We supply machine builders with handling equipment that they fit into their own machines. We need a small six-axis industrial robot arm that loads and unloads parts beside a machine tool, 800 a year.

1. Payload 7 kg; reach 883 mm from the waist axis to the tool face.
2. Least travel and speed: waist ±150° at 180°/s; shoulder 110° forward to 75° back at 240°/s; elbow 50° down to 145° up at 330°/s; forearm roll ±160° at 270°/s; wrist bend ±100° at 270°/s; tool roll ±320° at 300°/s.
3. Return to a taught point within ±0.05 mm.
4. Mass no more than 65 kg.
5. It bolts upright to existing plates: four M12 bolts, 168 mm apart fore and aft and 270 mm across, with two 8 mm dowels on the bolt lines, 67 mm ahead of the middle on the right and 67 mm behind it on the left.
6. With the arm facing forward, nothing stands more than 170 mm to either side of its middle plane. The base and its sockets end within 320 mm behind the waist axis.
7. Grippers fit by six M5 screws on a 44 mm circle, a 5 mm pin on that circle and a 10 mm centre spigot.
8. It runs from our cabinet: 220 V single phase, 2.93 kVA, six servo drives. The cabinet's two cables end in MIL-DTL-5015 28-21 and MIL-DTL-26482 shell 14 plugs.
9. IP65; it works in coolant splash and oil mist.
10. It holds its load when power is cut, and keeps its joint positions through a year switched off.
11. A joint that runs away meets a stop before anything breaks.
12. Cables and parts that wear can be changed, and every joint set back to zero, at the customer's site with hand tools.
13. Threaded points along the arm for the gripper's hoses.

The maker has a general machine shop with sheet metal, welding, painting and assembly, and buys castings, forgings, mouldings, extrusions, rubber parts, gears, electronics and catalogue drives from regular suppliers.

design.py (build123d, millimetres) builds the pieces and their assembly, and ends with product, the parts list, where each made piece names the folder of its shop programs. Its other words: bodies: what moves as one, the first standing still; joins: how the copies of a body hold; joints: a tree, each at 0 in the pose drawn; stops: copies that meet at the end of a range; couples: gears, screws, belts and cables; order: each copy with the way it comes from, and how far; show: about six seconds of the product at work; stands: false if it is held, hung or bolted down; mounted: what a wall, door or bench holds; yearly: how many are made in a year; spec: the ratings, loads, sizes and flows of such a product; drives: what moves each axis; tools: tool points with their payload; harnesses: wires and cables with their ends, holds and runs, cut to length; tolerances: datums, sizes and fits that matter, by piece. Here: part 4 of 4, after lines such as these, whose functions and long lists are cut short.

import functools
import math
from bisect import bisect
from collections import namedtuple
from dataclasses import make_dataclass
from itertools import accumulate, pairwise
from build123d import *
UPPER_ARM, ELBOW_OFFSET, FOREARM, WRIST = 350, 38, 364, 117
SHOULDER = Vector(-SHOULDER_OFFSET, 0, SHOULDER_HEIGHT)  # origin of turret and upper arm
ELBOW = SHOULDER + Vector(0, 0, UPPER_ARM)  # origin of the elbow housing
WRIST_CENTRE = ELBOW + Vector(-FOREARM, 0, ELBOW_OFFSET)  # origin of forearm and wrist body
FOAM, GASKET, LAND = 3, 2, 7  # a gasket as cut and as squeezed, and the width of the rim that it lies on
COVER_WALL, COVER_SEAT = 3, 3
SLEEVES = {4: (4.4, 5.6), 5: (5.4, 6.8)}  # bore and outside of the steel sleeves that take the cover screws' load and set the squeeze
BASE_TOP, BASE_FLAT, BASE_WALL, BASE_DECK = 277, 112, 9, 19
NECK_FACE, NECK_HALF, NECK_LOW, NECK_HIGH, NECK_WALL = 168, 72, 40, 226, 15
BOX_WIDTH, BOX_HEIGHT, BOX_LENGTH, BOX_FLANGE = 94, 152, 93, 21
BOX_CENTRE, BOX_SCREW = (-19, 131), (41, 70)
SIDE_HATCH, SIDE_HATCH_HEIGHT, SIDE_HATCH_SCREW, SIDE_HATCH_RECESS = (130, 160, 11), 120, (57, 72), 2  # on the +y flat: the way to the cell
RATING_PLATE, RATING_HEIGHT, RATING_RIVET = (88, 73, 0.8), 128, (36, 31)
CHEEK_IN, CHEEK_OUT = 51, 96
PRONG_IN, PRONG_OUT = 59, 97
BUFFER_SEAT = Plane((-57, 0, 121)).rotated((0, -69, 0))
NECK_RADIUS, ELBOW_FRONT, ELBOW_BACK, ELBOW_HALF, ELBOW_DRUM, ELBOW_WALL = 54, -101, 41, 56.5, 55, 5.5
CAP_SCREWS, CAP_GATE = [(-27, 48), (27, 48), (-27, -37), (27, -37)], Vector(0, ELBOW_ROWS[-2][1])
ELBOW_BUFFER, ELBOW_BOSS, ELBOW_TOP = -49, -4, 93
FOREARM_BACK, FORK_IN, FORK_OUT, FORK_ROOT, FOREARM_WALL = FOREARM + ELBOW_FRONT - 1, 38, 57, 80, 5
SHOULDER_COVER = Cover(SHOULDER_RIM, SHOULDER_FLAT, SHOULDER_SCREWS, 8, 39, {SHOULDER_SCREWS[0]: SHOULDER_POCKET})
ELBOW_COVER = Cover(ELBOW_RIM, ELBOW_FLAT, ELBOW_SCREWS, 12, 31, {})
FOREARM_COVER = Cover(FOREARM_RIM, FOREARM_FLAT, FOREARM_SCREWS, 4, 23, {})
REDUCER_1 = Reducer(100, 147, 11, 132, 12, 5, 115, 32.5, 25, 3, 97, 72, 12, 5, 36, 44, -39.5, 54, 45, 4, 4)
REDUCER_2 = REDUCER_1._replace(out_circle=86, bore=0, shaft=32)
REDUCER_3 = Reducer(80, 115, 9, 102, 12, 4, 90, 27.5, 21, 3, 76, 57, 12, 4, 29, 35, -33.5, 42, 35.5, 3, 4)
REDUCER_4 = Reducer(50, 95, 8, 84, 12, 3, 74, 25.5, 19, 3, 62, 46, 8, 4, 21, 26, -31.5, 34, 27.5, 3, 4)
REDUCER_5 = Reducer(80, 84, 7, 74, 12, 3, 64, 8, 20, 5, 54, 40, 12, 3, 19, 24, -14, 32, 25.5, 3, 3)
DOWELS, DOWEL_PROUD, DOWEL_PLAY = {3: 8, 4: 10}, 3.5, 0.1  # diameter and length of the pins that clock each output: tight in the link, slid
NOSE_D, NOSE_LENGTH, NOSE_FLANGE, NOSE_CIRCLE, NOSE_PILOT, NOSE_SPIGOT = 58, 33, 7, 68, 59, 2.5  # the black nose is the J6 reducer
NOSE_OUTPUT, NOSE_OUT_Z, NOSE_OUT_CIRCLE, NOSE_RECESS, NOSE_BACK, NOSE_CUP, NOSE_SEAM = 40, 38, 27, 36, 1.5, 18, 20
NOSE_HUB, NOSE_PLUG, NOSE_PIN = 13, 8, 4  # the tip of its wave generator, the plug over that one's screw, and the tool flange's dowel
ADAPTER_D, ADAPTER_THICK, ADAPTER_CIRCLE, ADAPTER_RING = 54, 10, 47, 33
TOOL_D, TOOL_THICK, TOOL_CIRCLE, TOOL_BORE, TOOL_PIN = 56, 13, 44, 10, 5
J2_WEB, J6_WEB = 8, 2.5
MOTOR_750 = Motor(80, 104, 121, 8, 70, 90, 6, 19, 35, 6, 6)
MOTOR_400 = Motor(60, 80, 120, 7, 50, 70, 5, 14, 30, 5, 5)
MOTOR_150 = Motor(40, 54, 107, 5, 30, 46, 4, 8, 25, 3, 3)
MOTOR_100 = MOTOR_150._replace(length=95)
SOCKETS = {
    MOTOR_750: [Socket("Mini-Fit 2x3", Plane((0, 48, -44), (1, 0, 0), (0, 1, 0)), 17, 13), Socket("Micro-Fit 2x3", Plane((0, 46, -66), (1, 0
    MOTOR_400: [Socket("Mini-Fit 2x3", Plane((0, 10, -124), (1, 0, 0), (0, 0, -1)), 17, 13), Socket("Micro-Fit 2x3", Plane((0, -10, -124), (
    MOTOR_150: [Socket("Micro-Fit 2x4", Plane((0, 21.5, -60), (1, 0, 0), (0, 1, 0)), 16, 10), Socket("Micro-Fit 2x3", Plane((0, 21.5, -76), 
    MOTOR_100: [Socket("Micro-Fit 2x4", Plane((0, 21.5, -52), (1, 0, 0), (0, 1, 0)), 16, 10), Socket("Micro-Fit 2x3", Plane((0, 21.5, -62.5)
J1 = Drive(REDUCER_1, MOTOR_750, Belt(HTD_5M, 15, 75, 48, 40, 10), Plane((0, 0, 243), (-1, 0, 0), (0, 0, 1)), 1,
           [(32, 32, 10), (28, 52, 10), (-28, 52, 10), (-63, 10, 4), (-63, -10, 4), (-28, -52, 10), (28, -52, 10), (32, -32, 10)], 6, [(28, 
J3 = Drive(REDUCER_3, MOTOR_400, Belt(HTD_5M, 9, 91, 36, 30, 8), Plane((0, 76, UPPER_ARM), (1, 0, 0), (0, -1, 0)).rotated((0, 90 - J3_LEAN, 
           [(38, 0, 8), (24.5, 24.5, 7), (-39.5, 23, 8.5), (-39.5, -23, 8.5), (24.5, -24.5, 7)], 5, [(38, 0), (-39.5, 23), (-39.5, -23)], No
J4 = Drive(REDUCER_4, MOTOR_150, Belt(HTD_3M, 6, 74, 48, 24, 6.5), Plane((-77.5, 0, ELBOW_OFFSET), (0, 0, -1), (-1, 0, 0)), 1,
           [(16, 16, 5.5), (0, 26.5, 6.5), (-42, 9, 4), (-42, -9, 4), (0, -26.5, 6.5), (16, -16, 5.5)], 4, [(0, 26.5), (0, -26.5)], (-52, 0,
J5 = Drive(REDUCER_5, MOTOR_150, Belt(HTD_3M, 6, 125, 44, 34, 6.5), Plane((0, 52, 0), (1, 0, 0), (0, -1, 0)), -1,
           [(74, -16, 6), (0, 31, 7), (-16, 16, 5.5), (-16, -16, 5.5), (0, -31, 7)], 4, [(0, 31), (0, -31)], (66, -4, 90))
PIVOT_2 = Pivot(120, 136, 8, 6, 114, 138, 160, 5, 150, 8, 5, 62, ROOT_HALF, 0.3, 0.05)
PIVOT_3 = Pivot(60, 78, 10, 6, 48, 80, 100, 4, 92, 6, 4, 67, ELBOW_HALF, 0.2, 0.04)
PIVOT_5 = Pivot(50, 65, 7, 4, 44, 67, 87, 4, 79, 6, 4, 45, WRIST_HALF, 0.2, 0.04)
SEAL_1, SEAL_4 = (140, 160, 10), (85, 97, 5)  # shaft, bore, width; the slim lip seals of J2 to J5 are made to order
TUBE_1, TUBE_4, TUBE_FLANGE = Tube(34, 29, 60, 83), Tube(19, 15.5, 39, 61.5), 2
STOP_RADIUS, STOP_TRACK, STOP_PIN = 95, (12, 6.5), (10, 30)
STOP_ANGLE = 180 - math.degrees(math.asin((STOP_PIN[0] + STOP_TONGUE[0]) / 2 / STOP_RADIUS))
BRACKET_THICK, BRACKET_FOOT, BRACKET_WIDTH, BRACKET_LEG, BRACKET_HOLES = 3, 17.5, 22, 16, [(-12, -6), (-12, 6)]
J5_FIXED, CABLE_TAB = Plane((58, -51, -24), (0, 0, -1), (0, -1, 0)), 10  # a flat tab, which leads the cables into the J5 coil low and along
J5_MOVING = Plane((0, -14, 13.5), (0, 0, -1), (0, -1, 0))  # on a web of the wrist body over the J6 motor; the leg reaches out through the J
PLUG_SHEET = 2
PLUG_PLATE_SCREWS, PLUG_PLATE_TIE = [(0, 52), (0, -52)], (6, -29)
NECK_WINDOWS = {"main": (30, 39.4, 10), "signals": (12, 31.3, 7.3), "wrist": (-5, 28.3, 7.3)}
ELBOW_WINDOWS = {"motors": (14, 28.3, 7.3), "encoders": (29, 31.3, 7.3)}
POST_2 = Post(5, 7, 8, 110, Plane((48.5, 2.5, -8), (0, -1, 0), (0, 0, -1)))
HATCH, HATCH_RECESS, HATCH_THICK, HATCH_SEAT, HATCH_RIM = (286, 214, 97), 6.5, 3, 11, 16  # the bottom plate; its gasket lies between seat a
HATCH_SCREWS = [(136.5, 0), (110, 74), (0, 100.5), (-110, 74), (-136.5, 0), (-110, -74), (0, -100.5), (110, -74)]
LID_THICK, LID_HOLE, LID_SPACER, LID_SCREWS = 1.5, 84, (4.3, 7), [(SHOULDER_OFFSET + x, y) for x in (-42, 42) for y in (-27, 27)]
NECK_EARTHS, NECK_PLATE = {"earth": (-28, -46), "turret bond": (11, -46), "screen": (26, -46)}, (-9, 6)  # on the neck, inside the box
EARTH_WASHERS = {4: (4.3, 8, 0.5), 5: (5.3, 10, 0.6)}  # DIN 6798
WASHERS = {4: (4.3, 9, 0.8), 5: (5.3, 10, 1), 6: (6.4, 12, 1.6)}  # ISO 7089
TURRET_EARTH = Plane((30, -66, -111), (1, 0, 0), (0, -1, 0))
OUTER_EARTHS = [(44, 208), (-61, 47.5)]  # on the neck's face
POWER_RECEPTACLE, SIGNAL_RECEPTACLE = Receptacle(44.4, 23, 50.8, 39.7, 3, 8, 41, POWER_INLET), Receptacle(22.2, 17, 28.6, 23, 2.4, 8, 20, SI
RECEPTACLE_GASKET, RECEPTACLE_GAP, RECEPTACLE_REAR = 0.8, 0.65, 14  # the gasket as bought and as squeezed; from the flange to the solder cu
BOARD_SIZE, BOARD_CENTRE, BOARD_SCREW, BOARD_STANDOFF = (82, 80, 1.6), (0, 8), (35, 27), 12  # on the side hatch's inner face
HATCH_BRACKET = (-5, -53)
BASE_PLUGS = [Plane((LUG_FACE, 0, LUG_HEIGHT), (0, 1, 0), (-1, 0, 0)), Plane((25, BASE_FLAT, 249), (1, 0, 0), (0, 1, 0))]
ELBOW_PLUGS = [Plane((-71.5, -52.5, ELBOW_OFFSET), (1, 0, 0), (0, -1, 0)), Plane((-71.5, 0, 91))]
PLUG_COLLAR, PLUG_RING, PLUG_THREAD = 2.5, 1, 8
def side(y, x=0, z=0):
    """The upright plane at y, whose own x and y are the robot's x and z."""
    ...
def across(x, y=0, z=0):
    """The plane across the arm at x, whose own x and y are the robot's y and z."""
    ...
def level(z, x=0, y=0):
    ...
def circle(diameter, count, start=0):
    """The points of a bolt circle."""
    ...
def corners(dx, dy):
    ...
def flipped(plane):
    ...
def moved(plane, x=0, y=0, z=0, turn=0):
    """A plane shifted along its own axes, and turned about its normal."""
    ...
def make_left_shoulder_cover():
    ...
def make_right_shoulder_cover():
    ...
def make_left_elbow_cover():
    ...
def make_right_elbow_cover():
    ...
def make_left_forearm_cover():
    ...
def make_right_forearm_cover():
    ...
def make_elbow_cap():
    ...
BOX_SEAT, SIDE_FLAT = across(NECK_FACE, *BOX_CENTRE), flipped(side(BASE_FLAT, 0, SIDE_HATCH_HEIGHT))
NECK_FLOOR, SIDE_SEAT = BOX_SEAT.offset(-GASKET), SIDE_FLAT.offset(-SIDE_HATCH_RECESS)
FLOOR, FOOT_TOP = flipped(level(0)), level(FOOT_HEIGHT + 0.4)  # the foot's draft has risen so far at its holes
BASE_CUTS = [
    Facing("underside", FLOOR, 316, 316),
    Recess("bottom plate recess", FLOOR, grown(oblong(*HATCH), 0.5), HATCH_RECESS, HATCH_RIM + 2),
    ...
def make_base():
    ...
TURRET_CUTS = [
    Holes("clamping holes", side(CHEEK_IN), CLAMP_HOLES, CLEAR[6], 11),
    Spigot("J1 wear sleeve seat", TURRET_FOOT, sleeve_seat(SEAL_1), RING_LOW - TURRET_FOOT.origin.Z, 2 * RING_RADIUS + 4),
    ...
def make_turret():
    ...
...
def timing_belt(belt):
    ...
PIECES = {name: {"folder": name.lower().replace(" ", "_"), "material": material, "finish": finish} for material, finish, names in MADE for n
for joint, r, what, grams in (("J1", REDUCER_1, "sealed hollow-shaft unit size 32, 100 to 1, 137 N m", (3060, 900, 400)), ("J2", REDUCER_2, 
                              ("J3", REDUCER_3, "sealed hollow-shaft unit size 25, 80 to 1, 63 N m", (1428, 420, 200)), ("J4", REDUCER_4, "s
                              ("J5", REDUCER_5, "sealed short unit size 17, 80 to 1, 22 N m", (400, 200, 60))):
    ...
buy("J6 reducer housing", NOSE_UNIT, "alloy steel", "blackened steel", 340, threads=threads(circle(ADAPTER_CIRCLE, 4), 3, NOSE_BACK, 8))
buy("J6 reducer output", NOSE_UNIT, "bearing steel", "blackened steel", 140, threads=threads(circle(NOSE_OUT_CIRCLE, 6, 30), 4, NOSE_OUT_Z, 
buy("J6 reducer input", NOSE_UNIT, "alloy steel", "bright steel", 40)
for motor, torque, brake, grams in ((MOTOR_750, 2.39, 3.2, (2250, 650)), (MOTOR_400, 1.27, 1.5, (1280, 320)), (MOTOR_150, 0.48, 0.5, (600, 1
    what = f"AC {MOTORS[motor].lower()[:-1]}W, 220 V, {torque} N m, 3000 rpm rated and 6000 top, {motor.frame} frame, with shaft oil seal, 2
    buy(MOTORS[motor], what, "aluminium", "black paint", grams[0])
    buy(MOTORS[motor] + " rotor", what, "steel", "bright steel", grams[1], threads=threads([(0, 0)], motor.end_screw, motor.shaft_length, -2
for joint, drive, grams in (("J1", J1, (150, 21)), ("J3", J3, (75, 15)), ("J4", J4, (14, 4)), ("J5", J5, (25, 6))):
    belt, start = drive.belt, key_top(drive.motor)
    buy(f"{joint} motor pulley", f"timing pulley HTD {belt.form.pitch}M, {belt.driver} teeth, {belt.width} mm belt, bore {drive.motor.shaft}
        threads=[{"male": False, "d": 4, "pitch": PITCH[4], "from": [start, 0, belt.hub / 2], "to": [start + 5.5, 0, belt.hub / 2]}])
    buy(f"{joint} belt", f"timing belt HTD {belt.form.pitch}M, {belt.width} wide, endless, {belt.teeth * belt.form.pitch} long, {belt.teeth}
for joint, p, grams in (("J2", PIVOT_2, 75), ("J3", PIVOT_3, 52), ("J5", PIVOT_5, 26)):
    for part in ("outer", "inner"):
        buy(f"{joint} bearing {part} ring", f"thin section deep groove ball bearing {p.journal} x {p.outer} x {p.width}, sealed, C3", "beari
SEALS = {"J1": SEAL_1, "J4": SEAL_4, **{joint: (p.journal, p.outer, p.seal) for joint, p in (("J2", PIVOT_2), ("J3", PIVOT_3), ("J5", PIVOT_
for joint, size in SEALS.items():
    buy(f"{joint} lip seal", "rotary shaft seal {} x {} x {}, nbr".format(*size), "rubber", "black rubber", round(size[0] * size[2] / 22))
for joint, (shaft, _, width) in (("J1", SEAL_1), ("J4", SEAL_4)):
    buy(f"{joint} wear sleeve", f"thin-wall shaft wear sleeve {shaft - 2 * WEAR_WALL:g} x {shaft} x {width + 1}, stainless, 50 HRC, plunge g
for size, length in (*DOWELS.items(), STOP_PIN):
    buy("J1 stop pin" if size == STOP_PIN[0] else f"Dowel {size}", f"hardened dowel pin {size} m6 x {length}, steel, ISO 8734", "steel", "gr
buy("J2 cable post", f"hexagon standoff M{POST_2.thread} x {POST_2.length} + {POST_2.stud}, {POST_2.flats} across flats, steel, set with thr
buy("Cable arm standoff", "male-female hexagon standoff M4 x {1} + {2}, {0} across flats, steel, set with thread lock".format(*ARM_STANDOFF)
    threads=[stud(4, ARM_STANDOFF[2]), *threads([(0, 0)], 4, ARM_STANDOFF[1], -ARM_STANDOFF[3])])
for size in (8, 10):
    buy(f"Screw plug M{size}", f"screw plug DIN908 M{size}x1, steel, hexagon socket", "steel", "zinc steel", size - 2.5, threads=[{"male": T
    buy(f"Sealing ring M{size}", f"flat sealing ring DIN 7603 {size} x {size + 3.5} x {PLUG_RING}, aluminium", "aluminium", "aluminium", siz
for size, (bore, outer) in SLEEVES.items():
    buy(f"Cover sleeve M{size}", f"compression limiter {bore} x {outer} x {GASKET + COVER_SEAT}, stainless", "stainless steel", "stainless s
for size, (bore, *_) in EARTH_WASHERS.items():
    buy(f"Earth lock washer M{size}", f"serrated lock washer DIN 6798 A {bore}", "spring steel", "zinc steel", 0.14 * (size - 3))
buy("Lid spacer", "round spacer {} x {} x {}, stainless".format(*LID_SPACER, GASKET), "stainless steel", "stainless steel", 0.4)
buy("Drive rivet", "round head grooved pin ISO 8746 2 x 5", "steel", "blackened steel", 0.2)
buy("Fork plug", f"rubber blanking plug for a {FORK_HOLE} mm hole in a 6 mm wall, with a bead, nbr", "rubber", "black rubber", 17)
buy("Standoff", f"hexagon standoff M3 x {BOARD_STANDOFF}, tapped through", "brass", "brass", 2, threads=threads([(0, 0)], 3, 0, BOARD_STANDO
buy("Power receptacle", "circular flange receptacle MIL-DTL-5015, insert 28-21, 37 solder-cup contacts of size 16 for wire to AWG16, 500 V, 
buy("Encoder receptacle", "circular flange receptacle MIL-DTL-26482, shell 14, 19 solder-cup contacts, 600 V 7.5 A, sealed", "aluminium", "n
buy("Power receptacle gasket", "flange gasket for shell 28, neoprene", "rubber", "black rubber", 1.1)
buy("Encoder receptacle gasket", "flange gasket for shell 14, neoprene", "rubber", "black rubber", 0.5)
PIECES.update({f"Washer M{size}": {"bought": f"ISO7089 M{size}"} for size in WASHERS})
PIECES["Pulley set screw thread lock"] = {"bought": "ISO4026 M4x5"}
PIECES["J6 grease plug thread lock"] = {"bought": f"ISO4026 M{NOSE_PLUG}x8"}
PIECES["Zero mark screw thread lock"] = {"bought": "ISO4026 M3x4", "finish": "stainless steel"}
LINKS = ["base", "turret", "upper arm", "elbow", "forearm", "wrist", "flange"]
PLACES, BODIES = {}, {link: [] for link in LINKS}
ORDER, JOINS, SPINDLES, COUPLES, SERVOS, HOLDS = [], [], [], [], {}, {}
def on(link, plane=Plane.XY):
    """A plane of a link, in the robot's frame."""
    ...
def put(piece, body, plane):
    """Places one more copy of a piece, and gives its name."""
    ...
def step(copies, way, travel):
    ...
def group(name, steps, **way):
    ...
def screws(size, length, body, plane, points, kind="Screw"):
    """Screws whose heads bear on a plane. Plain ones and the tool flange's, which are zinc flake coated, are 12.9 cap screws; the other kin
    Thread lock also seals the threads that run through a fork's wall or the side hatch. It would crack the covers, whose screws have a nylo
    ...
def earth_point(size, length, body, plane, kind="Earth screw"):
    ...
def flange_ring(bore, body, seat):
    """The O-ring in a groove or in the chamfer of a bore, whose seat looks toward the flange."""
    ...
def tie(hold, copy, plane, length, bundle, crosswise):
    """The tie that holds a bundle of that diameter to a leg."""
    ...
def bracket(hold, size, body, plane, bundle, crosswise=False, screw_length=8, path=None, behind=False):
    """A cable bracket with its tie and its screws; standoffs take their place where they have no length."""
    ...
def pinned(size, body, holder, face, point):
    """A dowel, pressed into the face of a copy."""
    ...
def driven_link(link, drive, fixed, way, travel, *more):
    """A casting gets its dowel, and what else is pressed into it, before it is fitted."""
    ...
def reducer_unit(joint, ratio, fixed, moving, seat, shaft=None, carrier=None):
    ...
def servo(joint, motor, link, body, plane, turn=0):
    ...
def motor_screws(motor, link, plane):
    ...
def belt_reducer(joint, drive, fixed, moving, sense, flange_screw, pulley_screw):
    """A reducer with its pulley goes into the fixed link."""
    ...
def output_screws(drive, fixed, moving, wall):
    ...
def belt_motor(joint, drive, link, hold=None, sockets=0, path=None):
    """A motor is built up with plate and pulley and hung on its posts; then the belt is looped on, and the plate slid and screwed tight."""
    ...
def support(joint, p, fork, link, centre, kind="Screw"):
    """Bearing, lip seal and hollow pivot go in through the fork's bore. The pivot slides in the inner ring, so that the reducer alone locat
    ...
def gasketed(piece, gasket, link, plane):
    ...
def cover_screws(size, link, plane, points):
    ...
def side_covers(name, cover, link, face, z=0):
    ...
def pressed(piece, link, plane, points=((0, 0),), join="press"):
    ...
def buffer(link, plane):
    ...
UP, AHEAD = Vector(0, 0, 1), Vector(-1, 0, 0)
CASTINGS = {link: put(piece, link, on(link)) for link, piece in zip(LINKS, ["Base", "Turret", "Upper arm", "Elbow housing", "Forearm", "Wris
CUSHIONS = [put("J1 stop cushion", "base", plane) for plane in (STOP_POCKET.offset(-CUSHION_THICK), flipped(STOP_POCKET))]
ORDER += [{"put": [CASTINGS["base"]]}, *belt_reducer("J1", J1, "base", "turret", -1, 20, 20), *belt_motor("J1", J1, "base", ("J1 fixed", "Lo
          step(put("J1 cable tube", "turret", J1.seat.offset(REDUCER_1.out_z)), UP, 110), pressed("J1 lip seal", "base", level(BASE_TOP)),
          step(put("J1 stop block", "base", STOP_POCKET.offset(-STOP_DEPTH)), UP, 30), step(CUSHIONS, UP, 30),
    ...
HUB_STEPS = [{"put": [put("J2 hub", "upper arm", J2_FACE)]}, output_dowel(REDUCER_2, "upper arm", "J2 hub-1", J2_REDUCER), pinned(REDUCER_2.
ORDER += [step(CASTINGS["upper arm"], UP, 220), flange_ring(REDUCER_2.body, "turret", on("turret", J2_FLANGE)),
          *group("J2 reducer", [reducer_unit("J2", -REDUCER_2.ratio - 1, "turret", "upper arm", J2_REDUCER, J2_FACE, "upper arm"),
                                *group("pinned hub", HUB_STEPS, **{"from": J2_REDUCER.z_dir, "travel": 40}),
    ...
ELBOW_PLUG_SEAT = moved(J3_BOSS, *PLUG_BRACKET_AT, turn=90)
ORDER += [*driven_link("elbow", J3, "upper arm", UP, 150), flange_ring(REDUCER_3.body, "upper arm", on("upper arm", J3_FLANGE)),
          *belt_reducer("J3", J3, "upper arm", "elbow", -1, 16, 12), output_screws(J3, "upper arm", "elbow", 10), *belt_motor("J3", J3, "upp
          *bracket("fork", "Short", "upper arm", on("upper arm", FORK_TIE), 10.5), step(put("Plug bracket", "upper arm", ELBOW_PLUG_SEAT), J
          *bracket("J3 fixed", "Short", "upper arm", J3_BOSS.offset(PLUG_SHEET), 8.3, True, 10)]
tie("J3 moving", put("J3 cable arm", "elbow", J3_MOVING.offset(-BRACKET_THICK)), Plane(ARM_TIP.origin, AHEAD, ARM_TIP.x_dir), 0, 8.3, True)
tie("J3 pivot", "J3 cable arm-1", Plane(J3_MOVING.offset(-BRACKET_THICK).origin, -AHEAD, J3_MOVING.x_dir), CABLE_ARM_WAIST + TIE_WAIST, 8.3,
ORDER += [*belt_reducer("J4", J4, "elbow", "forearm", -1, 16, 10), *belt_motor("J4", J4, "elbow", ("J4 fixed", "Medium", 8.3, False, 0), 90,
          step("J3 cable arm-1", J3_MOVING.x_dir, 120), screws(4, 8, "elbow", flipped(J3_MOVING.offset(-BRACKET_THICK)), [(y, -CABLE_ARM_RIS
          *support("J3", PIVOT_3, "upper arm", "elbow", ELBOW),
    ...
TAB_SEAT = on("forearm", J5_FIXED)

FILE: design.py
ORDER += [*driven_link("wrist", J5, "forearm", AHEAD, 130), flange_ring(REDUCER_5.body, "forearm", on("forearm", J5_FLANGE)),
          *belt_reducer("J5", J5, "forearm", "wrist", -1, 12, 10), output_screws(J5, "forearm", "wrist", 7),
          *bracket("J5 moving", "Wrist", "wrist", on("wrist", J5_MOVING), 5, True, path=[[0, 0, -5], [0, -80, 0]], behind=True),
          *belt_motor("J5", J5, "forearm", ("J4 moving", "Medium", 6.8, True), 180),
          step(put("J5 cable tab", "forearm", TAB_SEAT), TAB_SEAT.z_dir, 60), screws(4, 8, "forearm", TAB_SEAT.offset(BRACKET_THICK), BRACKET_HOLES)]
tie("J5 fixed", "J5 cable tab-1", Plane(TAB_SEAT.offset(BRACKET_THICK).origin, TAB_SEAT.z_dir, TAB_SEAT.x_dir), CABLE_TAB, 4.8, True)

# J6: nose, adapter and motor are built aside, and go into the wrist from the front; the J5 pivot follows, once the motor is plugged.
# The motor's oil seal, two O-rings and the plug in the output shut the gear's grease in.
NOSE = on("wrist", NOSE_SEAT)
J6_FACE, FLANGE = NOSE.offset(NOSE_BACK - ADAPTER_THICK), NOSE.offset(NOSE_OUT_Z)
ORDER += [*group("J6 drive", [reducer_unit("J6", -80, "wrist", "flange", NOSE, J6_FACE), flange_ring(NOSE_RECESS, "wrist", flipped(NOSE.offset(NOSE_BACK))),
                              step(put("J6 motor adapter", "wrist", NOSE.offset(NOSE_BACK)), -AHEAD, 20), screws(3, 16, "wrist", flipped(J6_FACE), circle(ADAPTER_CIRCLE, 4)),
                              flange_ring(ADAPTER_RING, "wrist", flipped(J6_FACE)), step(servo("J6", MOTOR_100, "wrist", "J6 input", J6_FACE), -AHEAD, 40), motor_screws(MOTOR_100, "wrist", J6_FACE),
                              screws(MOTOR_100.end_screw, 8, "J6 input", J6_FACE.offset(MOTOR_100.shaft_length + J6_WEB), [(0, 0)]),
                              step(put("J6 grease plug thread lock", "flange", FLANGE.offset(-0.5)), AHEAD, 15)], **{"from": AHEAD, "travel": 130}),
          screws(4, 16, "wrist", NOSE.offset(NOSE_FLANGE), circle(NOSE_CIRCLE, 8, 22.5), "Cover screw"),
          *support("J5", PIVOT_5, "forearm", "wrist", WRIST_CENTRE, "Button screw"),  # round heads, which the coil of leads slides over
          *group("pinned flange", [{"put": [put("Tool flange", "flange", moved(FLANGE, turn=180))]}, pinned(NOSE_PIN, "flange", "Tool flange-1", flipped(FLANGE), (NOSE_OUT_CIRCLE / 2, 0))],
                 **{"from": AHEAD, "travel": 20}),
          screws(4, 12, "flange", FLANGE.offset(TOOL_THICK - 7), circle(NOSE_OUT_CIRCLE, 6, 30), "Flange screw"),  # 6 x 6.2 kN grip 50 N m; the brake gives 28
          step([put("Zero mark screw thread lock", "flange", Plane(moved(FLANGE, turn=180).location * plane.location)) for plane in TOOL_MARKS], (0, 1, 0), 10)]

# The screwed faces that lie in the wet, and have no room for an O-ring, get liquid gasket, which seals and carries nothing
JOINS += [[first, second, "glue"] for first, second in (("J2 reducer output-1", "J2 hub-1"), ("J2 hub-1", CASTINGS["upper arm"]), ("J3 reducer output-1", CASTINGS["elbow"]),
                                                        ("J5 reducer output-1", CASTINGS["wrist"]), ("J6 reducer housing-1", CASTINGS["wrist"]))]

# Each receptacle is soldered to its short harness and sleeved on the bench. The tails go in through its hole in the box, and then its flange is screwed on.
# They are plugged to the plate on the neck with the box held off; the side hatch with its board is built aside and plugged likewise, and then all is closed.
BOX_STEPS = [{"put": [put("Connector box", "base", BOX_SEAT)]}]
for name, r in RECEPTACLES.items():
    seat = moved(BOX_SEAT, *r.at, BOX_LENGTH)
    BOX_STEPS += [*group(f"wired {name.lower()}", [{"put": [put(name, "base", seat.offset(RECEPTACLE_GAP))]}, step(put(f"{name} gasket", "base", seat), -seat.z_dir, 20)], **{"from": seat.z_dir, "travel": 20}),
                  screws(3, r.screw, "base", seat.offset(RECEPTACLE_GAP + r.thick), corners(r.pitch / 2, r.pitch / 2), "Cover screw")]
BOX_BUILT, BOX_ON = group("connector box", BOX_STEPS, **{"from": BOX_SEAT.z_dir, "travel": 40})
NECK_PLUG_SEAT = moved(NECK_FLOOR, *NECK_PLATE)
PLATE_STEPS = [{"put": [put("Plug plate", "base", NECK_PLUG_SEAT)]}, *bracket("inlet", "Medium", "base", flipped(moved(NECK_PLUG_SEAT, *PLUG_PLATE_TIE)), 11, True, 6)]
HATCH_INSIDE = flipped(SIDE_SEAT)
BOARD = moved(HATCH_INSIDE, *BOARD_CENTRE, BOARD_STANDOFF)
HATCH_STEPS = [{"put": [put("Side hatch", "base", HATCH_INSIDE.offset(-HATCH_THICK))]},
               screws(3, 8, "base", flipped(BOARD.offset(-BOARD_STANDOFF - HATCH_THICK)), corners(*BOARD_SCREW), "Button screw"),
               step([put("Standoff", "base", moved(BOARD, *point, -BOARD_STANDOFF)) for point in corners(*BOARD_SCREW)], BOARD.z_dir, 10),
               step(put("Battery board", "base", BOARD), BOARD.z_dir, 10), screws(3, 6, "base", BOARD.offset(BOARD_SIZE[2]), corners(*BOARD_SCREW)),
               *bracket("hatch", "Medium", "base", moved(HATCH_INSIDE, *HATCH_BRACKET), 11, True, 6)]
ORDER += [BOX_BUILT, *group("plug plate", PLATE_STEPS, **{"from": BOX_SEAT.z_dir, "travel": 60}), screws(4, 8, "base", NECK_PLUG_SEAT.offset(PLUG_SHEET), PLUG_PLATE_SCREWS),
          *[each for point in NECK_EARTHS.values() for each in earth_point(4, 8, "base", moved(NECK_FLOOR, *point))],
          step(put("Box gasket", "base", NECK_FLOOR), BOX_SEAT.z_dir, 40), step(put("Hatch gasket", "base", SIDE_SEAT.offset(-GASKET)), SIDE_SEAT.z_dir, 20),
          BOX_ON, screws(5, 30, "base", BOX_SEAT.offset(BOX_FLANGE), corners(*BOX_SCREW), "Cover screw"),
          *group("side hatch", HATCH_STEPS, **{"from": SIDE_SEAT.z_dir, "travel": 60}), screws(5, 10, "base", SIDE_SEAT.offset(HATCH_THICK), corners(*SIDE_HATCH_SCREW), "Button screw"),
          *[each for point in OUTER_EARTHS for each in earth_point(5, 8, "base", across(NECK_FACE, *point), "Button earth screw")],
          *gasketed("Bottom plate", "Bottom gasket", "base", FLOOR.offset(-HATCH_RECESS - GASKET)), screws(5, 10, "base", FLOOR.offset(HATCH_THICK - HATCH_RECESS), HATCH_SCREWS, "Button screw"),
          *side_covers("Shoulder", SHOULDER_COVER, "turret", CHEEK_OUT), *side_covers("Elbow", ELBOW_COVER, "upper arm", PRONG_OUT, UPPER_ARM), *side_covers("Forearm", FOREARM_COVER, "forearm", FORK_OUT),
          step(put("Cap gasket", "elbow", on("elbow", across(ELBOW_BACK))), -AHEAD, 60), step(put("Elbow cap", "elbow", on("elbow", level(0, ELBOW_BACK + GASKET))), -AHEAD, 60),
          *cover_screws(4, "elbow", on("elbow", across(ELBOW_BACK)), CAP_SCREWS),
          *buffer("upper arm", on("upper arm", BUFFER_SEAT)), *buffer("elbow", on("elbow", level(ELBOW_TOP, ELBOW_BUFFER))),
          *[step(put(f"{piece} M{size}", link, on(link, plane).offset(rise - PLUG_COLLAR)), plane.z_dir, 15) for size, link, planes in ((10, "base", BASE_PLUGS), (8, "elbow", ELBOW_PLUGS))
            for plane in planes for piece, rise in (("Sealing ring", 0), ("Screw plug", PLUG_RING))],
          step(put("Rating plate", "base", side(-BASE_FLAT, 0, RATING_HEIGHT)), (0, -1, 0), 20), pressed("Drive rivet", "base", side(-BASE_FLAT - RATING_PLATE[2], 0, RATING_HEIGHT), corners(*RATING_RIVET))]


# ================================================================ wiring
# The drivers stand in the controller's own cabinet (220 V mains, 2.93 kVA). Its stop buttons open a safety relay, which cuts
# the six drivers and the brake rail, so that the brakes close. The rails that enter the arm:
#   motor phases U, V, W   drivers 1 to 6, 220 V; 4.8 A (J1, J2), 2.8 A (J3), 1.6 A (J4, J5), 1.1 A (J6), three times that at peak; power receptacle, 22 A a contact at most
#   brakes, 24 V           brake outputs 1 to 6; 0.5 A (J1, J2), 0.4 A (J3), 0.3 A (J4 to J6); power receptacle
#   protective earth       a contact and an AWG18 wire for each motor, whose frame earths its link (0.07 ohm to the wrist), and one for the base, to which the turret
#                          is bonded; power receptacle. The base also has two earth screws outside, for the installation's own conductors
#   encoders, 5 V          the drivers' encoder supply, 0.48 A, and an RS-485 pair to each driver; encoder receptacle, by way of the battery board
#   turn counters, 3.6 V   three lithium cells on the battery board, 7.2 Ah; 0.6 mA while the controller is off, which they give for 16 months.
#                          They are changed one by one on the side hatch, with the mains off: the other two keep the counts
# Each motor has a power plug, with four power wires and two brake wires, and an encoder plug with a screened cable.
# Each screen's drain wire has a pin of its own; the board joins them, and a wire leads them to an earth screw in the box.
# The harnesses are listed after the last link, but are threaded through each pivot and tied before that is screwed in
# All leads part at three plugs on the neck, under the connector box. The J1 belt, through which the arm's harness runs, is changed over these, the plugs of
# the J1 motor and the board, and two earth lugs, with the motor let down through the bottom opening.
# The leads of J4 to J6 part again at two plugs on a bracket under the left elbow cover: the J4 belt, through which they run, is changed over these.
# The plugs of J5 and J6 pass the J4 tube one after the other, so that the wrist harness goes in finished and tested.
FEEDS = {MOTOR_750: ("AWG18", 4.8, 0.5), MOTOR_400: ("AWG20", 2.8, 0.4), MOTOR_150: ("AWG24", 1.6, 0.3), MOTOR_100: ("AWG24", 1.1, 0.3)}
INLET_PINS = [f"SD{axis}{sign}" for axis in (1, 2, 3) for sign in "+-"] + ["+5V"] * 2 + [f"SD{axis}{sign}" for axis in (4, 5, 6) for sign in "+-"] + ["GND"] * 2 + ["SCREEN"] * 6
# Pins of U, V, W, earth and the brake. In the 3 mm plugs, empty or earthed cavities part the phases from the brake.
POWER_PINS = {"Mini-Fit 2x3": (1, 2, 3, 4, 5, 6), "Micro-Fit 2x4": (1, 2, 5, 6, 4, 8)}
INLINE_PINS = {1: (1, 2, 3, 10, 11, 12), 2: (4, 5, 6, 13, 14, 15), 3: (7, 8, 9, 16, 17, 18), 4: (1, 2, 3, 14, 7, 16), 5: (10, 11, 12, 6, 8, 17), 6: (4, 5, 13, 15, 9, 18)}


def encoder_pins(axis):
    return ["+5V", f"SD{axis}+", "VBAT", f"SD{axis}-", "GND", "SCREEN"]


def inlet_pins(axis):
    """Earths lie in the middle of the power receptacle, brakes round them, and phases in the outer ring."""
    return 17 + 3 * axis, 18 + 3 * axis, 19 + 3 * axis, 1 + axis, 6 + 2 * axis, 7 + 2 * axis


def solder_cups(name, rings, pitch, amps, mm2):
    back = flipped(moved(BOX_SEAT, *RECEPTACLES[name].at, BOX_LENGTH + RECEPTACLE_GAP - RECEPTACLE_REAR))
    points = [point for ring, count in enumerate(rings) for point in circle(2 * ring * pitch, count)]
    return {"on": f"{name}-1", "by": "solder", "at": back.origin, "out": back.z_dir, "amps": amps, "mm2": mm2, "pins": {str(k): back.from_local_coords(point) for k, point in enumerate(points, 1)}}


def earth_lug(copy, plane, out):
    return {"on": f"Earth screw M4x8 thread lock-{copy}", "by": "ring M4", "at": plane.offset(EARTH_WASHERS[4][2]).origin, "out": out, "row": plane.z_dir}


def plug_pair(end, plug, holder, window, fixed, free):
    """The two halves of an inline plug in a window, whose plane looks toward the free one."""
    half = {"on": holder, "by": plug, "at": window.origin, "row": window.x_dir}
    return {**half, "out": -window.z_dir, "mates": f"{free}.{end}"}, {**half, "out": window.z_dir, "mates": f"{fixed}.{end}"}


def inlet_cables(start, end):
    return [{"kind": "9x0.08 screened twisted pair cable", "d": 3.8, "from": start, "to": end,
             "cores": [[INLET_PINS[pin - 1], str(pin), str(pin), colour, 0.02 if INLET_PINS[pin - 1][0] == "S" else 0.24]
                       for pin, colour in zip((*range(1 + 8 * k, 7 + 8 * k), 7 + k, 15 + k, 17 + k), ("blue", "violet", "grey", "pink", "brown", "orange", "red", "black", "white"))]} for k in range(2)]


ENDS = {"turret earth": earth_lug(1, on("turret", TURRET_EARTH), (-1, 0, 0)), **{name: earth_lug(k, moved(NECK_FLOOR, *point), UP) for k, (name, point) in enumerate(NECK_EARTHS.items(), 2)},
        **{name: {"board": "Battery board-1", "ref": ref} for name, ref in (("board", "J1"), ("low", "J2"), ("high", "J3"))}}
WIRES = [["PE", "turret bond.1", "turret earth.1", "AWG18 PTFE flex 600 V green-yellow"], ["SCREEN", "board.19", "screen.1", "AWG22 PTFE white"]]
CABLES = inlet_cables("signals", "board")
POWER_ENDS = {"power": solder_cups("Power receptacle", (1, 6, 12, 18), 5.3, 13, 1.4), "earth": ENDS.pop("earth")}
POWER_WIRES = [["PE", "power.1", "earth.1", "AWG16 PTFE 600 V green-yellow"]]
SIGNAL_ENDS = {"signal": solder_cups("Encoder receptacle", (1, 6, 12), 3.3, 7.5, 0.55)}
WRIST_ENDS, WRIST_WIRES, WRIST_CABLES = {}, [], []
for end, plug, harness, ends in (("main", "Mini-Fit 2x9", "Power inlet", POWER_ENDS), ("wrist", "Micro-Fit 2x9", "Power inlet", POWER_ENDS), ("signals", "Micro-Fit 2x10", "Encoder inlet", SIGNAL_ENDS)):
    ENDS[end], ends[end] = plug_pair(end, plug, "Plug plate-1", moved(NECK_PLUG_SEAT, 0, NECK_WINDOWS[end][0], PLUG_SHEET), "Arm", harness)
    ends[end]["after"] = "Hatch gasket-1"
SIGNAL_ENDS["signals"]["fitted_in_place"] = True  # its crimps pass the box's hole, and the housing goes on outside the box's mouth
for end, plug in (("motors", "Micro-Fit 2x9"), ("encoders", "Micro-Fit 2x10")):
    ENDS[end], WRIST_ENDS[end] = plug_pair(end, plug, "Plug bracket-1", Plane(ELBOW_PLUG_SEAT.location * flipped(across(-PLUG_SHEET, 0, ELBOW_WINDOWS[end][0])).location), "Arm", "Wrist")


def encoder_cable(axis, start, first, end, last):
    """Five cores and the screen's drain wire, from the six pins after the first of one plug to those after the last of another."""
    cores = zip(encoder_pins(axis), ("red", "blue", "brown", "violet", "black", "white"), (0.08, 0.02, 0.001, 0.02, 0.08, 0.001))
    return {"kind": "6x0.08 screened twisted pair torsion robot cable", "d": 3, "from": start, "to": end,
            "cores": [[net, str(first + pin), str(last + pin), colour, load] for pin, (net, colour, load) in enumerate(cores, 1)]}


def motor_leads(axis, motor, start, first, end, last):
    gauge, amps, brake = FEEDS[motor]
    leads = [*[(f"{phase}{axis}", gauge, colour, amps) for phase, colour in zip("UVW", ("brown", "black", "grey"))], ("PE", "AWG18", "green-yellow", 0),
             (f"BRAKE{axis}+", "AWG26", "red", brake), (f"BRAKE{axis}-", "AWG26", "blue", brake)]
    return [[net, f"{start}.{a}", f"{end}.{b}", f"{size} PTFE flex 600 V {colour}", load] for a, b, (net, size, colour, load) in zip(first, last, leads)]

for axis, (parts, motor, plane) in enumerate(SERVOS.values(), 1):
    place, pins = 6 * ((axis - 1) % 3), POWER_PINS[SOCKETS[motor][0].plug]
    for end, socket in zip((f"m{axis}", f"e{axis}"), SOCKETS[motor]):
        mouth = Plane(plane.location * socket.plane.location)
        (ENDS if axis < 4 else WRIST_ENDS)[end] = {"on": parts[0], "by": socket.plug, "at": mouth.origin, "out": mouth.z_dir, "row": mouth.x_dir}
    POWER_WIRES += motor_leads(axis, motor, "power", inlet_pins(axis), "main" if axis < 4 else "wrist", INLINE_PINS[axis])
    if axis < 4:
        WIRES += motor_leads(axis, motor, "main", INLINE_PINS[axis], f"m{axis}", pins)
        CABLES.append(encoder_cable(axis, "low", place, f"e{axis}", 0))
    else:
        WIRES += motor_leads(axis, motor, "wrist", INLINE_PINS[axis], "motors", INLINE_PINS[axis])
        CABLES.append(encoder_cable(axis, "high", place, "encoders", place))
        WRIST_WIRES += motor_leads(axis, motor, "motors", INLINE_PINS[axis], f"m{axis}", pins)
        WRIST_CABLES.append(encoder_cable(axis, "encoders", place, f"e{axis}", 0))

for end in ("m2", "e2"):  # plugged in before the pivot closes the arm's root
    ENDS[end]["after"] = ENDS[end]["on"]
for end in ("m6", "e6"):  # and likewise the wrist
    WRIST_ENDS[end]["after"] = "@J6 drive"
for end in ("m3", "e3"):  # and before the plug bracket covers them
    ENDS[end]["after"] = "@J3 motor"
HOLDS["J5 moving"]["after"] = "@J6 drive"
for hold in ("J2 moving", "root", "J3 pivot"):
    HOLDS[hold]["after"] = HOLDS[hold]["tie"]
BREAKOUTS = {"neck": ((95, -25, 66), (-1, 0, -0.5)), "J1 motor": ((-25, -82, 115), (-1, 0, 0))}
HOLDS.update({name: {"at": at, "along": along} for name, (at, along) in BREAKOUTS.items()})
WRIST_HOLDS = {name: HOLDS.pop(name) for name in ("J3 fixed", "J3 moving", "J3 pivot", "J4 fixed", "J4 moving", "J5 fixed", "J5 moving")}


def braided(*via):
    return {"via": list(via), "cover": "braid"}


def coil(centre, first, last, count):
    """Points on a coil round a level axis, from the first angle, radius and y to the last."""
    rows = [[a + (b - a) * k / (count - 1) for a, b in zip(first, last)] for k in range(count)]
    return [side(y, centre.X, centre.Z).from_local_coords(circle(2 * radius, 1, angle)[0]) for angle, radius, y in rows]


RUNS = [
    ["main", 85, "inlet"], ["wrist", 55, "inlet"], ["signals", 70, "inlet"],
    ["inlet", 100, (135, -5, 128), (168, -2, 122), (174, -8, 108), "turret bond"], ["inlet", 95, (135, 2, 126), (166, 7, 116), "screen"], braided("inlet", 55, "neck"),
    braided("neck", 195, (65, 15, 55), (65, 55, 35), (25, 64, 25), "hatch"),  # long enough to lay the hatch down
    ["hatch", 43, "board"], ["hatch", 80, (-10, 58, 105), "low"], ["hatch", 80, (10, 58, 105), "high"],
    braided("neck", 155, (35, -60, 80), "J1 motor"), ["J1 motor", 70, "m1"], ["J1 motor", 70, "e1"],
    braided("neck", 135, (60, -12, 36), (25, 0, 22), "J1 fixed"),
    # Through J1 the leads lie loose and greased, so that each twists by itself: 174 degrees in the 270 mm along the axis are 645 a metre,
    # of the 670 that the encoder cables bear, and the 2000 of the thickest wire.
    ["J1 fixed", 365, (0, 0, 180), (0, 0, 275), (0, 4, 310), (8, -30, 328), "J1 moving"],
    braided("J1 moving", 115, (38, -116, 342), "J2 fixed"), ["J1 moving", 135, (8, -102, 336), (-30, -98, 337), (-54, -78, 348), "turret earth"],
    braided("J2 fixed", 210, (10, -114, 465), (-50, -108, 495), "J2 moving"),  # swings under the shoulder cover
    braided("J2 moving", 44, "root"), ["root", 135, (-106, 12, 493), (-124, 6, 455), "m2"], ["root", 135, (-104, 2, 495), (-124, -14, 455), "e2"],
    braided("root", 220, (-68, 8, 535), (-36, -12, 590), (-18, -34, 632), "fork"), ["fork", 95, (-36, -88, 655), (-34, -66, 672), "m3"], ["fork", 110, (0, -92, 644), (16, -72, 660), "e3"],
    ["fork", 50, "motors"], ["fork", 62, "encoders"]]
POWER_RUNS = [["power", 150, (225, 0, 165), (200, 0, 180), "main"], ["power", 150, (228, -48, 100), (200, -48, 105), "wrist"], ["power", 175, (215, -50, 180), (184, -53, 140), "earth"]]
SIGNAL_RUNS = [["signal", 150, (222, -18, 80), (203, -8, 100), (208, -12, 128), "signals"]]
WRIST_RUNS = [
    ["motors", 43, "J3 fixed"], ["encoders", 39, "J3 fixed"],
    # At J3 and J5 the leads lie loose and greased in a coil, which opens and closes like a torsion spring, so that they bend and hardly twist.
    # They pass these pivots at rest, tied to the inner link.
    ["J3 fixed", 320, (-74, -120, 806), *coil(ELBOW + (14.5, 0, 0), (120, 34, -117), (-120, 34, -107), 5), "J3 moving"], ["J3 moving", 71, (-66, -83, 826), "J3 pivot"],
    ["J3 pivot", 120, (-54, -35, 816), (-30, -22, 824), (-13, -12, 843), "J4 fixed"],
    ["J4 fixed", 135, (-60, 12, 850), (-54, 26, 846), (-36, 24, 846), (-19, 8, 843), "m4"], ["J4 fixed", 160, (-62, 12, 854), (-58, 32, 852), (-30, 30, 852), (-4, 10, 848), "e4"],
    ["J4 fixed", 345, (-85, 0, 852), (-155, 0, 852), (-178, -4, 828), (-182, -30, 850), (-186, -4, 880), (-194, 22, 862), "J4 moving"],  # through the J4 tube, and once round its axis
    ["J4 moving", 105, (-248, -10, 872), (-266, -10, 898), "m5"], ["J4 moving", 115, (-246, -22, 872), (-266, -26, 898), "e5"], ["J4 moving", 184, (-248, -40, 850), (-285, -64, 838), "J5 fixed"],
    ["J5 fixed", 295, *coil(WRIST_CENTRE, (-90, 28, -54), (-570, 23, -70), 8), "J5 moving"], ["J5 moving", 68, (-400, -60, 862), "m6"], ["J5 moving", 62, (-400, -62, 860), "e6"]]
HARNESSES = [{"name": "Arm", "after": "Hatch gasket-1", "ends": ENDS, "holds": HOLDS, "runs": RUNS, "wires": WIRES, "cables": CABLES},
             {"name": "Wrist", "after": "J5 pivot-1", "ends": WRIST_ENDS, "holds": WRIST_HOLDS, "runs": WRIST_RUNS, "wires": WRIST_WIRES, "cables": WRIST_CABLES},
             {"name": "Power inlet", "after": "Power receptacle gasket-1", "ends": POWER_ENDS, "runs": POWER_RUNS, "wires": POWER_WIRES},
             {"name": "Encoder inlet", "after": "Encoder receptacle gasket-1", "ends": SIGNAL_ENDS, "runs": SIGNAL_RUNS, "cables": inlet_cables("signal", "signals")}]

# ================================================================ the robot
# The controller keeps the ranges, and the stops of J1, J2, J3 and J5 meet a little further on. J4 and J6 make a full turn or more, and have none.
# J3 is geared 96 to 1: (1.27 x 1.2 x 0.97 - 0.55 of drag) x 80 x 0.85 = 63 N m without end, against 53 for the level forearm with its load; 375 degrees a second are 6000 rpm.
# J4 is geared 100 to 1 and J5 103.5 to 1: less the belt (3%), the sealed units' drag (0.36 and 0.25 N m) and the teeth (15%), their motors give 24 N m without end.
# The ranges are listed one by one, but J2 reaches -125 only with J3 raised, or the forearm meets the base
# axis, point, direction, range; rated and peak N m at the joint, degrees a second
AXES = [("J1", Vector(), UP, [-174, 174], 137, 333, 220.8), ("J2", SHOULDER, (0, 1, 0), [-125, 85], 137, 333, 270), ("J3", ELBOW, (0, 1, 0), [-60, 165], 63, 137, 375),
        ("J4", WRIST_CENTRE + Vector(FOREARM_BACK, 0, 0), AHEAD, [-180, 180], 18, 52, 308), ("J5", WRIST_CENTRE, (0, 1, 0), [-120, 120], 18, 43, 300), ("J6", FLANGE.origin, AHEAD, [-360, 360], 7.8, 23, 342)]

TOLERANCES = {}
for joint, p, link in (("J2", PIVOT_2, "Upper arm"), ("J3", PIVOT_3, "Elbow housing"), ("J5", PIVOT_5, "Wrist body")):
    y = p.face - p.seal - 0.5 - p.width / 2
    TOLERANCES[link] = {"features": [{"at": [0, -y, (p.outer - p.grip) / 2], "size": "JS7" if p.outer > 100 else "JS6"}]}
    TOLERANCES[f"{joint} pivot"] = {"features": [{"at": [0, bare_journal(p), y - p.seat], "size": "js7" if p.journal > 50 else "js6", "ra": 0.4}]}
for link, cuts in (("Base", BASE_CUTS), ("Turret", TURRET_CUTS), ("Upper arm", UPPER_ARM_CUTS), ("Elbow housing", ELBOW_CUTS), ("Forearm", FOREARM_CUTS), ("Wrist body", WRIST_CUTS)):
    pilots = [cut for cut in cuts if cut.name.endswith(("reducer bore", "output recess", "hub recess", "nose pilot"))]  # sliding fits, H7 on h7
    TOLERANCES.setdefault(link, {"features": []})["features"] += [{"at": cut.plane.from_local_coords((cut.diameter / 2, 0, -cut.lead - 0.5)), "size": "H7"} for cut in pilots]
TOLERANCES["Tool flange"] = {"features": [{"at": [TOOL_BORE / 2, 0, 5], "size": "H7"}, {"at": [NOSE_OUTPUT / 2, 0, -0.8], "size": "H7"}, {"at": [TOOL_D / 2, 0, 5], "size": "h8"}]}


def copies(name, piece):
    return [place * piece for place in PLACES[name]]


if __name__ == "__main__":
    assembly = Compound(children=[
        PLACES["Base"][0] * make_base(),  # Base-1
        PLACES["Turret"][0] * make_turret(),  # Turret-1
        PLACES["Upper arm"][0] * make_upper_arm(),  # Upper arm-1
        PLACES["Elbow housing"][0] * make_elbow_housing(),  # Elbow housing-1
        PLACES["Forearm"][0] * make_forearm(),  # Forearm-1
        PLACES["Wrist body"][0] * make_wrist_body(),  # Wrist body-1
        PLACES["J1 pulley"][0] * make_j1_pulley(),  # J1 pulley-1
        PLACES["J1 motor plate"][0] * make_j1_motor_plate(),  # J1 motor plate-1
        PLACES["Long cable bracket"][0] * make_long_cable_bracket(),  # Long cable bracket-1
        PLACES["J1 cable tube"][0] * make_j1_cable_tube(),  # J1 cable tube-1
        PLACES["Deck gasket"][0] * make_deck_gasket(),  # Deck gasket-1
        PLACES["Deck lid"][0] * make_deck_lid(),  # Deck lid-1
        PLACES["Stop pad"][0] * make_stop_pad(),  # Stop pad-1
        *copies("Short cable bracket", make_short_cable_bracket()),  # Short cable bracket
        *copies("Medium cable bracket", make_medium_cable_bracket()),  # Medium cable bracket
        PLACES["Wrist cable bracket"][0] * make_wrist_cable_bracket(),  # Wrist cable bracket-1
        PLACES["J3 cable arm"][0] * make_j3_cable_arm(),  # J3 cable arm-1
        PLACES["J5 cable tab"][0] * make_j5_cable_tab(),  # J5 cable tab-1
        PLACES["Plug bracket"][0] * make_plug_bracket(),  # Plug bracket-1
        PLACES["Plug plate"][0] * make_plug_plate(),  # Plug plate-1
        PLACES["J2 hub"][0] * make_j2_hub(),  # J2 hub-1
        PLACES["J2 pivot"][0] * make_j2_pivot(),  # J2 pivot-1
        PLACES["J3 pulley"][0] * make_j3_pulley(),  # J3 pulley-1
        PLACES["J3 pivot"][0] * make_j3_pivot(),  # J3 pivot-1
        PLACES["J3 motor plate"][0] * make_j3_motor_plate(),  # J3 motor plate-1
        PLACES["J4 pulley"][0] * make_j4_pulley(),  # J4 pulley-1
        PLACES["J4 motor plate"][0] * make_j4_motor_plate(),  # J4 motor plate-1
        PLACES["J4 cable tube"][0] * make_j4_cable_tube(),  # J4 cable tube-1
        PLACES["J5 pulley"][0] * make_j5_pulley(),  # J5 pulley-1
        PLACES["J5 pivot"][0] * make_j5_pivot(),  # J5 pivot-1
        PLACES["J5 motor plate"][0] * make_j5_motor_plate(),  # J5 motor plate-1
        PLACES["J6 motor adapter"][0] * make_j6_motor_adapter(),  # J6 motor adapter-1
        PLACES["Tool flange"][0] * make_tool_flange(),  # Tool flange-1
        PLACES["Side hatch"][0] * make_side_hatch(),  # Side hatch-1
        PLACES["Hatch gasket"][0] * make_hatch_gasket(),  # Hatch gasket-1
        PLACES["J1 stop block"][0] * make_j1_stop_block(),  # J1 stop block-1
        *copies("J1 stop cushion", make_j1_stop_cushion()),  # J1 stop cushion
        PLACES["Battery board"][0] * make_battery_board(),  # Battery board-1
        PLACES["Box gasket"][0] * make_box_gasket(),  # Box gasket-1
        PLACES["Connector box"][0] * make_connector_box(),  # Connector box-1
        PLACES["Bottom gasket"][0] * make_bottom_gasket(),  # Bottom gasket-1
        PLACES["Bottom plate"][0] * make_bottom_plate(),  # Bottom plate-1
        *copies("Shoulder gasket", make_shoulder_gasket()),  # Shoulder gasket
        PLACES["Left shoulder cover"][0] * make_left_shoulder_cover(),  # Left shoulder cover-1
        PLACES["Right shoulder cover"][0] * make_right_shoulder_cover(),  # Right shoulder cover-1
        *copies("Elbow gasket", make_elbow_gasket()),  # Elbow gasket
        PLACES["Left elbow cover"][0] * make_left_elbow_cover(),  # Left elbow cover-1
        PLACES["Right elbow cover"][0] * make_right_elbow_cover(),  # Right elbow cover-1
        *copies("Forearm gasket", make_forearm_gasket()),  # Forearm gasket
        PLACES["Left forearm cover"][0] * make_left_forearm_cover(),  # Left forearm cover-1
        PLACES["Right forearm cover"][0] * make_right_forearm_cover(),  # Right forearm cover-1
        PLACES["Cap gasket"][0] * make_cap_gasket(),  # Cap gasket-1
        PLACES["Elbow cap"][0] * make_elbow_cap(),  # Elbow cap-1
        *copies("Buffer", make_buffer()),  # Buffer
        PLACES["Rating plate"][0] * make_rating_plate(),  # Rating plate-1
        PLACES["J1 reducer housing"][0] * reducer_housing(REDUCER_1),  # J1 reducer housing-1
        PLACES["J1 reducer output"][0] * reducer_output(REDUCER_1, TUBE_1),  # J1 reducer output-1
        PLACES["J1 reducer input"][0] * reducer_input(REDUCER_1),  # J1 reducer input-1
        *copies("Servo motor 750 W", motor_case(MOTOR_750)),  # Servo motor 750 W
        *copies("Servo motor 750 W rotor", motor_rotor(MOTOR_750)),  # Servo motor 750 W rotor
        PLACES["J1 motor pulley"][0] * motor_pulley(J1),  # J1 motor pulley-1
        PLACES["J1 belt"][0] * timing_belt(J1.belt),  # J1 belt-1
        *copies("Washer M6", ring(*WASHERS[6])),  # Washer M6
        PLACES["J1 lip seal"][0] * lip_seal(*SEALS["J1"]),  # J1 lip seal-1
        *copies("Lid spacer", ring(*LID_SPACER, GASKET)),  # Lid spacer
        *copies("Earth lock washer M4", ring(*EARTH_WASHERS[4])),  # Earth lock washer M4
        PLACES["O-ring 115"][0] * o_ring(REDUCER_2.body),  # O-ring 115-1
        PLACES["J2 reducer housing"][0] * reducer_housing(REDUCER_2),  # J2 reducer housing-1
        PLACES["J2 reducer output"][0] * reducer_output(REDUCER_2),  # J2 reducer output-1
        PLACES["J2 reducer input"][0] * make_j2_reducer_input(),  # J2 reducer input-1
        PLACES["J2 bearing outer ring"][0] * bearing_ring(PIVOT_2, outer=True),  # J2 bearing outer ring-1
        PLACES["J2 bearing inner ring"][0] * bearing_ring(PIVOT_2, outer=False),  # J2 bearing inner ring-1
        PLACES["J2 lip seal"][0] * lip_seal(*SEALS["J2"]),  # J2 lip seal-1
        PLACES["O-ring 138"][0] * o_ring(PIVOT_2.register),  # O-ring 138-1
        PLACES["O-ring 90"][0] * o_ring(REDUCER_3.body),  # O-ring 90-1
        PLACES["J3 reducer housing"][0] * reducer_housing(REDUCER_3),  # J3 reducer housing-1
        PLACES["J3 reducer output"][0] * reducer_output(REDUCER_3),  # J3 reducer output-1
        PLACES["J3 reducer input"][0] * reducer_input(REDUCER_3),  # J3 reducer input-1
        PLACES["J3 bearing outer ring"][0] * bearing_ring(PIVOT_3, outer=True),  # J3 bearing outer ring-1
        PLACES["J3 bearing inner ring"][0] * bearing_ring(PIVOT_3, outer=False),  # J3 bearing inner ring-1
        PLACES["J3 lip seal"][0] * lip_seal(*SEALS["J3"]),  # J3 lip seal-1
        PLACES["O-ring 80"][0] * o_ring(PIVOT_3.register),  # O-ring 80-1
        PLACES["Servo motor 400 W"][0] * motor_case(MOTOR_400),  # Servo motor 400 W-1
        PLACES["Servo motor 400 W rotor"][0] * motor_rotor(MOTOR_400),  # Servo motor 400 W rotor-1
        PLACES["J3 motor pulley"][0] * motor_pulley(J3),  # J3 motor pulley-1
        PLACES["J3 belt"][0] * timing_belt(J3.belt),  # J3 belt-1
        *copies("Washer M5", ring(*WASHERS[5])),  # Washer M5
        PLACES["J4 reducer housing"][0] * reducer_housing(REDUCER_4),  # J4 reducer housing-1
        PLACES["J4 reducer output"][0] * reducer_output(REDUCER_4, TUBE_4),  # J4 reducer output-1
        PLACES["J4 reducer input"][0] * reducer_input(REDUCER_4),  # J4 reducer input-1
        *copies("Servo motor 150 W", motor_case(MOTOR_150)),  # Servo motor 150 W
        *copies("Servo motor 150 W rotor", motor_rotor(MOTOR_150)),  # Servo motor 150 W rotor
        PLACES["J4 motor pulley"][0] * motor_pulley(J4),  # J4 motor pulley-1
        PLACES["J4 belt"][0] * timing_belt(J4.belt),  # J4 belt-1
        *copies("Washer M4", ring(*WASHERS[4])),  # Washer M4
        PLACES["J4 lip seal"][0] * lip_seal(*SEALS["J4"]),  # J4 lip seal-1
        PLACES["Fork plug"][0] * make_fork_plug(),  # Fork plug-1
        PLACES["O-ring 64"][0] * o_ring(REDUCER_5.body),  # O-ring 64-1
        PLACES["J5 reducer housing"][0] * reducer_housing(REDUCER_5),  # J5 reducer housing-1
        PLACES["J5 reducer output"][0] * reducer_output(REDUCER_5),  # J5 reducer output-1
        PLACES["J5 reducer input"][0] * reducer_input(REDUCER_5),  # J5 reducer input-1
        PLACES["J5 bearing outer ring"][0] * bearing_ring(PIVOT_5, outer=True),  # J5 bearing outer ring-1
        PLACES["J5 bearing inner ring"][0] * bearing_ring(PIVOT_5, outer=False),  # J5 bearing inner ring-1
        PLACES["J5 lip seal"][0] * lip_seal(*SEALS["J5"]),  # J5 lip seal-1
        PLACES["O-ring 67"][0] * o_ring(PIVOT_5.register),  # O-ring 67-1
        PLACES["J5 motor pulley"][0] * motor_pulley(J5),  # J5 motor pulley-1
        PLACES["J5 belt"][0] * timing_belt(J5.belt),  # J5 belt-1
        PLACES["J6 reducer housing"][0] * make_j6_reducer_housing(),  # J6 reducer housing-1
        PLACES["J6 reducer output"][0] * make_j6_reducer_output(),  # J6 reducer output-1
        PLACES["J6 reducer input"][0] * make_j6_reducer_input(),  # J6 reducer input-1
        PLACES["Servo motor 100 W"][0] * motor_case(MOTOR_100),  # Servo motor 100 W-1
        PLACES["Servo motor 100 W rotor"][0] * motor_rotor(MOTOR_100),  # Servo motor 100 W rotor-1
        PLACES["O-ring 36"][0] * o_ring(NOSE_RECESS),  # O-ring 36-1
        PLACES["O-ring 33"][0] * o_ring(ADAPTER_RING),  # O-ring 33-1
        PLACES["J6 grease plug thread lock"][0] * set_screw(NOSE_PLUG, 8),  # J6 grease plug thread lock-1
        PLACES["J1 wear sleeve"][0] * wear_sleeve(SEAL_1),  # J1 wear sleeve-1
        PLACES["J4 wear sleeve"][0] * wear_sleeve(SEAL_4),  # J4 wear sleeve-1
        PLACES["J1 stop pin"][0] * dowel(*STOP_PIN),  # J1 stop pin-1
        *copies("Dowel 4", dowel(4, DOWELS[4])),  # Dowel 4
        PLACES["Dowel 3"][0] * dowel(3, DOWELS[3]),  # Dowel 3-1
        PLACES["J2 cable post"][0] * cable_post(POST_2),  # J2 cable post-1
        *copies("Cable arm standoff", make_cable_arm_standoff()),  # Cable arm standoff
        PLACES["Power receptacle gasket"][0] * receptacle_gasket(POWER_RECEPTACLE),  # Power receptacle gasket-1
        PLACES["Power receptacle"][0] * receptacle(POWER_RECEPTACLE),  # Power receptacle-1
        PLACES["Encoder receptacle gasket"][0] * receptacle_gasket(SIGNAL_RECEPTACLE),  # Encoder receptacle gasket-1
        PLACES["Encoder receptacle"][0] * receptacle(SIGNAL_RECEPTACLE),  # Encoder receptacle-1
        *copies("Standoff", make_standoff()),  # Standoff
        *copies("Earth lock washer M5", ring(*EARTH_WASHERS[5])),  # Earth lock washer M5
        *copies("Cover sleeve M5", ring(*SLEEVES[5], GASKET + COVER_SEAT)),  # Cover sleeve M5
        *copies("Cover sleeve M4", ring(*SLEEVES[4], GASKET + COVER_SEAT)),  # Cover sleeve M4
        *copies("Sealing ring M10", ring(10, 13.5, PLUG_RING)),  # Sealing ring M10
        *copies("Sealing ring M8", ring(8, 11.5, PLUG_RING)),  # Sealing ring M8
        *copies("Drive rivet", make_drive_rivet()),  # Drive rivet
        *copies("Screw M4x20 thread lock", screw(4, 20)),  # Screw M4x20 thread lock
        *copies("Screw M5x20 thread lock", screw(5, 20)),  # Screw M5x20 thread lock
        *copies("Screw M6x16 thread lock", screw(6, 16)),  # Screw M6x16 thread lock
        *copies("Pulley set screw thread lock", set_screw(4, 5)),  # Pulley set screw thread lock
        *copies("Screw M4x8 thread lock", screw(4, 8)),  # Screw M4x8 thread lock
        *copies("Button screw M4x10 thread lock", screw(4, 10, button=True)),  # Button screw M4x10 thread lock
        *copies("Earth screw M4x8 thread lock", screw(4, 8)),  # Earth screw M4x8 thread lock
        *copies("Screw M6x20 thread lock", screw(6, 20)),  # Screw M6x20 thread lock
        *copies("Screw M5x12 thread lock", screw(5, 12)),  # Screw M5x12 thread lock
        *copies("Screw M3x12 thread lock", screw(3, 12)),  # Screw M3x12 thread lock
        *copies("Screw M4x16 thread lock", screw(4, 16)),  # Screw M4x16 thread lock
        *copies("Screw M4x10 thread lock", screw(4, 10)),  # Screw M4x10 thread lock
        *copies("Screw M3x10 thread lock", screw(3, 10)),  # Screw M3x10 thread lock
        *copies("Screw M3x16 thread lock", screw(3, 16)),  # Screw M3x16 thread lock
        *copies("Cover screw M4x16 nylon lock patch", screw(4, 16)),  # Cover screw M4x16 nylon lock patch
        *copies("Cover screw M4x12 nylon lock patch", screw(4, 12)),  # Cover screw M4x12 nylon lock patch
        *copies("Zero mark screw thread lock", set_screw(3, 4)),  # Zero mark screw thread lock
        PLACES["Screw M3x8 thread lock"][0] * screw(3, 8),  # Screw M3x8 thread lock-1
        *copies("Flange screw M4x12 thread lock", screw(4, 12)),  # Flange screw M4x12 thread lock
        *copies("Cover screw M3x8 nylon lock patch", screw(3, 8)),  # Cover screw M3x8 nylon lock patch
        *copies("Button screw M3x8 thread lock", screw(3, 8, button=True)),  # Button screw M3x8 thread lock

        *copies("Screw M3x6 thread lock", screw(3, 6)),  # Screw M3x6 thread lock
        *copies("Screw M4x6 thread lock", screw(4, 6)),  # Screw M4x6 thread lock
        *copies("Button screw M4x8 thread lock", screw(4, 8, button=True)),  # Button screw M4x8 thread lock
        *copies("Cover screw M5x30 nylon lock patch", screw(5, 30)),  # Cover screw M5x30 nylon lock patch
        *copies("Button earth screw M5x8", screw(5, 8, button=True)),  # Button earth screw M5x8
        *copies("Button screw M5x10 thread lock", screw(5, 10, button=True)),  # Button screw M5x10 thread lock
        *copies("Cover screw M5x12 nylon lock patch", screw(5, 12)),  # Cover screw M5x12 nylon lock patch
        *copies("Screw plug M10", screw_plug(10)),  # Screw plug M10
        *copies("Screw plug M8", screw_plug(8)),  # Screw plug M8
    ])

product = {
    "name": "Six-axis industrial robot arm, 7 kg payload",
    "yearly": 800,
    "pieces": PIECES,
    "bodies": BODIES,
    "joins": JOINS,
    "joints": [{"name": name, "type": "hinge", "on": LINKS[k], "moves": LINKS[k + 1], "at": at, "axis": axis, "range": span} for k, (name, at, axis, span, *_) in enumerate(AXES)] + SPINDLES,
    "stops": [{"joint": "J1", "at": way * STOP_ANGLE, "between": ["J1 stop pin-1", "J1 stop block-1"]} for way in (1, -1)],
    "couples": COUPLES,
    "drives": [{"joint": name, "by": SERVOS[name][0], "rated": rated, "peak": peak, "speed": speed, "brake": True} for name, *_, rated, peak, speed in AXES],
    "tools": [{"on": "Tool flange-1", "at": WRIST_CENTRE + AHEAD * WRIST, "payload_kg": 7}],
    "harnesses": HARNESSES,
    "tolerances": TOLERANCES,
    "order": ORDER,
    "stands": False,
    "mounted": [CASTINGS["base"]],
    "show": [{"move": {"J1": -55, "J2": -50, "J3": 10, "J5": -50}, "seconds": 1.2}, {"move": {"J2": -68, "J3": 12, "J5": -34, "J6": 90}, "seconds": 0.7},
             {"move": {"J1": 20, "J2": 20, "J3": -10, "J5": -70, "J6": 0}, "seconds": 1.1}, {"move": {"J1": 120, "J2": -25, "J3": 45, "J4": 90, "J5": 60, "J6": -180}, "seconds": 1.4},
             {"move": {"J2": -45, "J3": 65, "J4": -90, "J5": 35, "J6": 180}, "seconds": 1.3}, {"move": {"J1": 0, "J2": 0, "J3": 0, "J4": 0, "J5": 0, "J6": 0}, "seconds": 1.3}],
    "spec": {"grams": 55000, "volts": 220, "watts": 2930, "ip": 65},  # volts and watts are the cabinet's mains rating, 2.93 kVA
}
